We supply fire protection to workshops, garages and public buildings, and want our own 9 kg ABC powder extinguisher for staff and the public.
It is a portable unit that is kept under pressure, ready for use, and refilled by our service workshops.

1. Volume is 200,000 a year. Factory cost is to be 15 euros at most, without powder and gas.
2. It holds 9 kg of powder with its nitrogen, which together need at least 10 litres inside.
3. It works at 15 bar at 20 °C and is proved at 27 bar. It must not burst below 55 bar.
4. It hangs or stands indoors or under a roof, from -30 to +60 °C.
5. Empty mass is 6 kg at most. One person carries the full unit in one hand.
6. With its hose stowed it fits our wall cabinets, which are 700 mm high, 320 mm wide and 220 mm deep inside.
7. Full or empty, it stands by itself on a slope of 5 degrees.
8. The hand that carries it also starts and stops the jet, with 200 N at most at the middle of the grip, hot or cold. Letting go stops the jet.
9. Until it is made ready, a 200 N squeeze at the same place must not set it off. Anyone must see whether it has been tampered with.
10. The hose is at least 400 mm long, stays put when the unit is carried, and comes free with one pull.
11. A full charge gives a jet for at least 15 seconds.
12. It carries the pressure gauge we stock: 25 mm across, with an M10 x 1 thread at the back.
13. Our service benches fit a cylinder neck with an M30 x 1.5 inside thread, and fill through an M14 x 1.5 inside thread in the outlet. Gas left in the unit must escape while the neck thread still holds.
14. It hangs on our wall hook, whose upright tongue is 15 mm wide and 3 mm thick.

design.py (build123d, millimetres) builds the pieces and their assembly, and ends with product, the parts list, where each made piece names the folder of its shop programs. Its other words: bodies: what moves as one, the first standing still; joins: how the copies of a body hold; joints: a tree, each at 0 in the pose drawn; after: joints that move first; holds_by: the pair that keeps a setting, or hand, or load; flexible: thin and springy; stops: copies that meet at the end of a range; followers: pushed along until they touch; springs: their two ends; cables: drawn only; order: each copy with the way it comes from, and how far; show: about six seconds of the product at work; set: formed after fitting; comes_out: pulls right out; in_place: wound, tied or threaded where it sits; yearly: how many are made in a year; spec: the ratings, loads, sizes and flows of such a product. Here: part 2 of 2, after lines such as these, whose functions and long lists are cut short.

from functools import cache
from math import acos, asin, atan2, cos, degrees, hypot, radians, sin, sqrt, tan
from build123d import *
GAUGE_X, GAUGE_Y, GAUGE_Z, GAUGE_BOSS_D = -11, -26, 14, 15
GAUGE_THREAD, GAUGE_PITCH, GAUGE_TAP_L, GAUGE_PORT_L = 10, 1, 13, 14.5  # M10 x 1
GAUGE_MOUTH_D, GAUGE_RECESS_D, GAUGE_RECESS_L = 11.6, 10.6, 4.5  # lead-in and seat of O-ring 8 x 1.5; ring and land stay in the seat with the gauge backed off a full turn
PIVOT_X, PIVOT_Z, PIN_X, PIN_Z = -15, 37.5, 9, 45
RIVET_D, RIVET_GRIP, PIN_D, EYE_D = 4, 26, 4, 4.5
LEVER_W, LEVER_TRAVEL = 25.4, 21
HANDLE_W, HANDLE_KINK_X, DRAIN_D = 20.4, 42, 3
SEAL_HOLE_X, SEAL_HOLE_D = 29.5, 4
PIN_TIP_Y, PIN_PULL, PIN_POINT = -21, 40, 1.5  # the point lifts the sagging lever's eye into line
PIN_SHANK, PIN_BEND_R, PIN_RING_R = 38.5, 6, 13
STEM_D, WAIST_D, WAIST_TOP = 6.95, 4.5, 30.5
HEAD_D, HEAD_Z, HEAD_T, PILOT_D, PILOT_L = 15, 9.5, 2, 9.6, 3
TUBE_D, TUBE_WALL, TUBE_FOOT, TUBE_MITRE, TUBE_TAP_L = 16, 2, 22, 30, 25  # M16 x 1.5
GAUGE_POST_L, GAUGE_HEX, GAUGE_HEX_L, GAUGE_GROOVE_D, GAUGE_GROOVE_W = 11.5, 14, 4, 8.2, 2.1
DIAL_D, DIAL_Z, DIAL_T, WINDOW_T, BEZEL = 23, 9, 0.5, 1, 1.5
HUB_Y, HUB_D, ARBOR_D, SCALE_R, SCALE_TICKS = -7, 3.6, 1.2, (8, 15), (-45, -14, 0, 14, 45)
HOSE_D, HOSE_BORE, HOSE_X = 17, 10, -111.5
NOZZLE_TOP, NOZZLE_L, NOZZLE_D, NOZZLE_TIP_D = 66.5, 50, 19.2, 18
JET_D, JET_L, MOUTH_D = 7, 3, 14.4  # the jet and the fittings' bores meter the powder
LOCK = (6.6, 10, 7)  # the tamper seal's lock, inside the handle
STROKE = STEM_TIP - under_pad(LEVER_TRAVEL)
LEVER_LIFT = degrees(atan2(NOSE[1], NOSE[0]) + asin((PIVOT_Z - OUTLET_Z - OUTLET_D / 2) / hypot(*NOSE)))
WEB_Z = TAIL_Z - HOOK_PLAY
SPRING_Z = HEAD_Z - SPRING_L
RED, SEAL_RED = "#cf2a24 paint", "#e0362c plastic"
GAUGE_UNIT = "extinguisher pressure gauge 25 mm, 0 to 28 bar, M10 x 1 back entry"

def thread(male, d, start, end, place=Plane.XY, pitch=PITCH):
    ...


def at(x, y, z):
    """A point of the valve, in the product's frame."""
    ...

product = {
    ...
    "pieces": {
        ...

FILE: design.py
        "Hose clip": {"folder": "hose_clip", "material": "PP", "finish": "#2b2b2e plastic"},
        # cold-drawn wire, yield 450 MPa; only its tail is spun over, against a stop, so that the lever keeps its play
        "Rivet": {"bought": f"RIVET {RIVET_D}x{RIVET_GRIP}", "material": "stainless steel 304", "finish": "stainless steel"},
        "Neck O-ring": {"bought": "ORING 27x3", "material": "rubber NBR"},

        "Stem O-ring": {"bought": "ORING 4.5x1.5", "material": "rubber NBR"},  # fitted with silicone grease, as are the stem's guide and tip
        "Gauge O-ring": {"bought": "ORING 8x1.5", "material": "rubber NBR"},
        "Fitting O-ring": {"bought": "ORING 11x2", "material": "rubber NBR"},
        "Hose": {"bought": "braided EPDM hose 10 x 17, 30 bar, cut to 530", "material": "rubber EPDM", "finish": "black rubber", "flexible": True, "grams": 95},
        "Tamper seal": {"bought": "pull-tight tamper seal, cord breaks at 50 N", "material": "PP", "finish": SEAL_RED, "grams": 1},
        "Gauge case": {"bought": GAUGE_UNIT, "material": "stainless steel 304", "finish": "stainless steel", "grams": 14,
                       "threads": [thread(True, GAUGE_THREAD, -GAUGE_RECESS_L, -GAUGE_POST_L, pitch=GAUGE_PITCH)]},
        "Gauge dial": {"bought": GAUGE_UNIT, "material": "aluminium 5052-H32", "finish": "white paint", "grams": 0.5},
        "Gauge pointer": {"bought": GAUGE_UNIT, "material": "aluminium 5052-H32", "finish": "black paint"},
        "Gauge window": {"bought": GAUGE_UNIT, "material": "PC", "finish": "clear", "grams": 0.5},
    },
    "bodies": {"cylinder": ["Barrel-1"], "lever": ["Lever-1"], "stem": ["Stem-1", "Stem O-ring-1", "Seat seal-1"], "pin": ["Safety pin-1"], "pointer": ["Gauge pointer-1"]},
    "joins": [
        ["Base-1", "Barrel-1", "weld"],  # MIG, all round
        ["Backing ring-1", "Dome-1", "weld"],  # MIG tacks opposite the split only, so that both halves stay free to spring
        ["Dome-1", "Barrel-1", "weld"],  # MIG, all round, through to the backing ring; the fixture's jaws hold the barrel's end round as the top goes on
        ["Neck ring-1", "Dome-1", "weld"],  # MIG, all round; a jig times the thread, so that the tight valve's outlet lies over the clip
        ["Lug-1", "Barrel-1", "weld"],  # resistance weld on each foot
        ["Lug-2", "Dome-1", "weld"],  # resistance weld on each foot
        ["Filter-1", "Valve body-1", "press"],
        ["Gauge case-1", "Valve body-1", "glue"],  # backed off by less than a turn until the dial is upright, and kept so by thread locker; the O-ring seals
        ["Seat seal-1", "Stem-1", "overmould"],  # vulcanised on the primed brass, between head and collar
        *[[copy, "Hose-1", "crimp"] for copy in ("Ferrule-1", "Ferrule-2", "Hose fitting-1", "Hose fitting-2")],
        ["Hose clip-1", "Lug-1", "snap"],
        ["Ferrule-2", "Hose clip-1", "snap"],
    ],
    "joints": [
        {"name": "pin", "type": "slide", "on": "cylinder", "moves": "pin", "at": at(PIN_X, 0, PIN_Z), "axis": [0, 1, 0], "range": [0, PIN_PULL], "comes_out": True},
        {"name": "squeeze", "type": "hinge", "on": "cylinder", "moves": "lever", "at": at(PIVOT_X, 0, PIVOT_Z), "axis": [0, 1, 0], "range": [-LEVER_LIFT, LEVER_TRAVEL],
         "after": {"pin": PIN_PULL}, "holds_by": "hand"},
        {"name": "stem", "type": "slide", "on": "cylinder", "moves": "stem", "at": at(0, 0, WAIST_TOP), "axis": [0, 0, -1], "range": [0, STROKE]},
        {"name": "pressure", "type": "hinge", "on": "cylinder", "moves": "pointer", "at": at(GAUGE_X, GAUGE_Y - DIAL_Z, GAUGE_Z + HUB_Y), "axis": [0, 1, 0],
         "range": [0, SCALE_TICKS[-1] - SCALE_TICKS[0]], "holds_by": "load"},
    ],
    "stops": [{"joint": "squeeze", "at": -LEVER_LIFT, "between": ["Lever-1", "Valve body-1"]},  # the nose on the outlet
              {"joint": "squeeze", "at": LEVER_TRAVEL, "between": ["Lever-1", "Valve body-1"]},  # the toes on the deck
              {"joint": "stem", "at": 0, "between": ["Seat seal-1", "Valve body-1"]}],
    "followers": [{"joint": "stem", "between": ["Stem-1", "Lever-1"], "toward": -1}],
    "springs": [{"copy": "Spring-1", "from": ["cylinder", at(0, 0, SPRING_Z)], "to": ["stem", at(0, 0, HEAD_Z)]}],
    "cables": [{"d": 1.5, "finish": SEAL_RED, "through": [
        ["cylinder", at(SEAL_HOLE_X, 0, WEB_Z + LOCK[2]), [0, 0.3, 1]], ["cylinder", at(SEAL_HOLE_X - 2, HANDLE_W / 2, PIN_Z - 1), [-0.4, 1, 0.3]],
        ["pin", at(PIN_X + 7, PIN_TIP_Y + PIN_SHANK + 12, PIN_Z), [0, 0, -1]], ["cylinder", at(SEAL_HOLE_X - 3, HANDLE_W / 2 + 1, WEB_Z - 1), [0.2, -0.7, -0.7]],
        ["cylinder", at(SEAL_HOLE_X, 1.4, WEB_Z), [0, 0, 1]]]}],

    "order": [
        {"put": ["Barrel-1"]},
        {"put": ["Lug-1"], "from": [-1, 0, 0], "travel": 10},
        {"group": "top", "steps": [
            {"put": ["Dome-1"]},
            {"put": ["Backing ring-1"], "from": [0, 0, -1], "travel": 15},
            {"put": ["Neck ring-1"], "from": [0, 0, 1], "travel": 15},
            {"put": ["Lug-2"], "from": [0, 1, 0], "travel": 10}]},
        {"put": ["@top"], "from": [0, 0, 1], "travel": 20},
        {"put": ["Base-1"], "from": [0, 0, -1], "travel": 15},
        {"group": "stem", "steps": [
            {"put": ["Stem-1"]},
            {"put": ["Seat seal-1"], "from": [0, 0, 1], "travel": 60},  # moulded on
            {"put": ["Stem O-ring-1"], "from": [0, 0, 1], "travel": 25}]},
        {"group": "gauge", "steps": [{"put": ["Gauge case-1", "Gauge dial-1", "Gauge pointer-1", "Gauge window-1"]},
                                     {"put": ["Gauge O-ring-1"], "from": [0, 1, 0], "travel": 15}]},
        {"group": "valve", "steps": [
            {"put": ["Valve body-1"]},
            {"put": ["@stem"], "from": [0, 0, -1], "travel": 100},
            {"put": ["Spring-1"], "from": [0, 0, -1], "travel": 50},
            {"put": ["Tube adapter-1"], "from": [0, 0, -1], "travel": 40},
            {"put": ["Neck O-ring-1"], "from": [0, 0, -1], "travel": 80},
            {"put": ["Siphon tube-1"], "from": [0, 0, -1], "travel": 45},
            {"put": ["Handle-1"], "from": [1, 0, 0], "travel": 50},
            {"put": ["Lever-1"], "from": [0, 0, 1], "travel": 40},
            {"put": ["Rivet-1"], "from": [0, -1, 0], "travel": 30},
            {"put": ["Filter-1"], "from": [0, -1, 0], "travel": 20},
            {"put": ["@gauge"], "from": [0, -1, 0], "travel": 15}]},
        # the coated cylinder is filled with powder before the valve goes in, and charged through the outlet before the pin; neither filling is drawn
        {"put": ["@valve"], "from": [0, 0, 1], "travel": 505},
        {"put": ["Safety pin-1"], "from": [0, 1, 0], "travel": PIN_PULL},
        {"put": ["Tamper seal-1"], "in_place": "threaded"},
        {"put": ["Hose clip-1"], "from": [0, 0, 1], "travel": 30},
        {"group": "hose", "steps": [
            {"put": ["Hose-1"]},
            {"put": ["Ferrule-1"], "from": [1, 0, 0], "travel": 25},
            {"put": ["Ferrule-2"], "from": [0, 0, -1], "travel": 25},
            {"put": ["Hose fitting-1"], "from": [1, 0, 0], "travel": 25},
            {"put": ["Hose fitting-2"], "from": [0, 0, -1], "travel": 25},
            {"put": ["Fitting O-ring-1"], "from": [1, 0, 0], "travel": 20},
            {"put": ["Fitting O-ring-2"], "from": [0, 0, -1], "travel": 20},
            {"put": ["Nozzle-1"], "from": [0, 0, -1], "travel": 20}]},
        {"put": ["@hose"], "from": [-1, 0, 0], "travel": 30},  # it is spun into the valve first, and then bent into its clip
    ],
    "show": [{"move": {"pressure": SCALE_TICKS[-1]}, "seconds": 0.8}, {"move": {"pin": PIN_PULL}, "seconds": 1},
             {"move": {"squeeze": LEVER_TRAVEL}, "seconds": 0.6}, {"move": {"pressure": SCALE_TICKS[-1] / 2}, "seconds": 0.6}, {"move": {"squeeze": 0}, "seconds": 0.6},
             {"move": {"squeeze": LEVER_TRAVEL}, "seconds": 0.6}, {"move": {"pressure": 0}, "seconds": 0.6}, {"move": {"squeeze": 0}, "seconds": 0.6},
             {"move": {"pin": 0}, "seconds": 0.8}],
    "spec": {
        "size": [None, None, 615], "grams": 5150,
        "mates": [["Neck ring-1", "M30x1.5"], ["Valve body-1", "M14x1.5"], ["Valve body-1", "M10x1"], ["Siphon tube-1", "M16x1.5"]],
        "work": [{"drive": "squeeze", "by": "hand", "out": "stem", "travel": STROKE, "newtons": 200}],  # 15 bar on the seal's mean diameter of 13
        "loads": [*[{"in": copy, "bar": 27} for copy in ("Barrel-1", "Dome-1", "Base-1")],  # the test pressure; it works at 15 bar
                  {"joint": "squeeze", "newtons": 200},
                  {"on": "Handle-1", "newtons": 140, "way": [0, 0, 1], "at": at(60, 0, 19)}],  # carried full
        "flows": [{"of": "nitrogen", "bar": 15, "in": [0, 0, TUBE_FOOT + 10], "out": [HOSE_X, 0, NOZZLE_TOP - NOZZLE_L + 3],
                   "open": {"pin": PIN_PULL, "squeeze": LEVER_TRAVEL}, "shut": {"squeeze": 0}, "bore": JET_D}],  # the gas carries the powder
    },
}
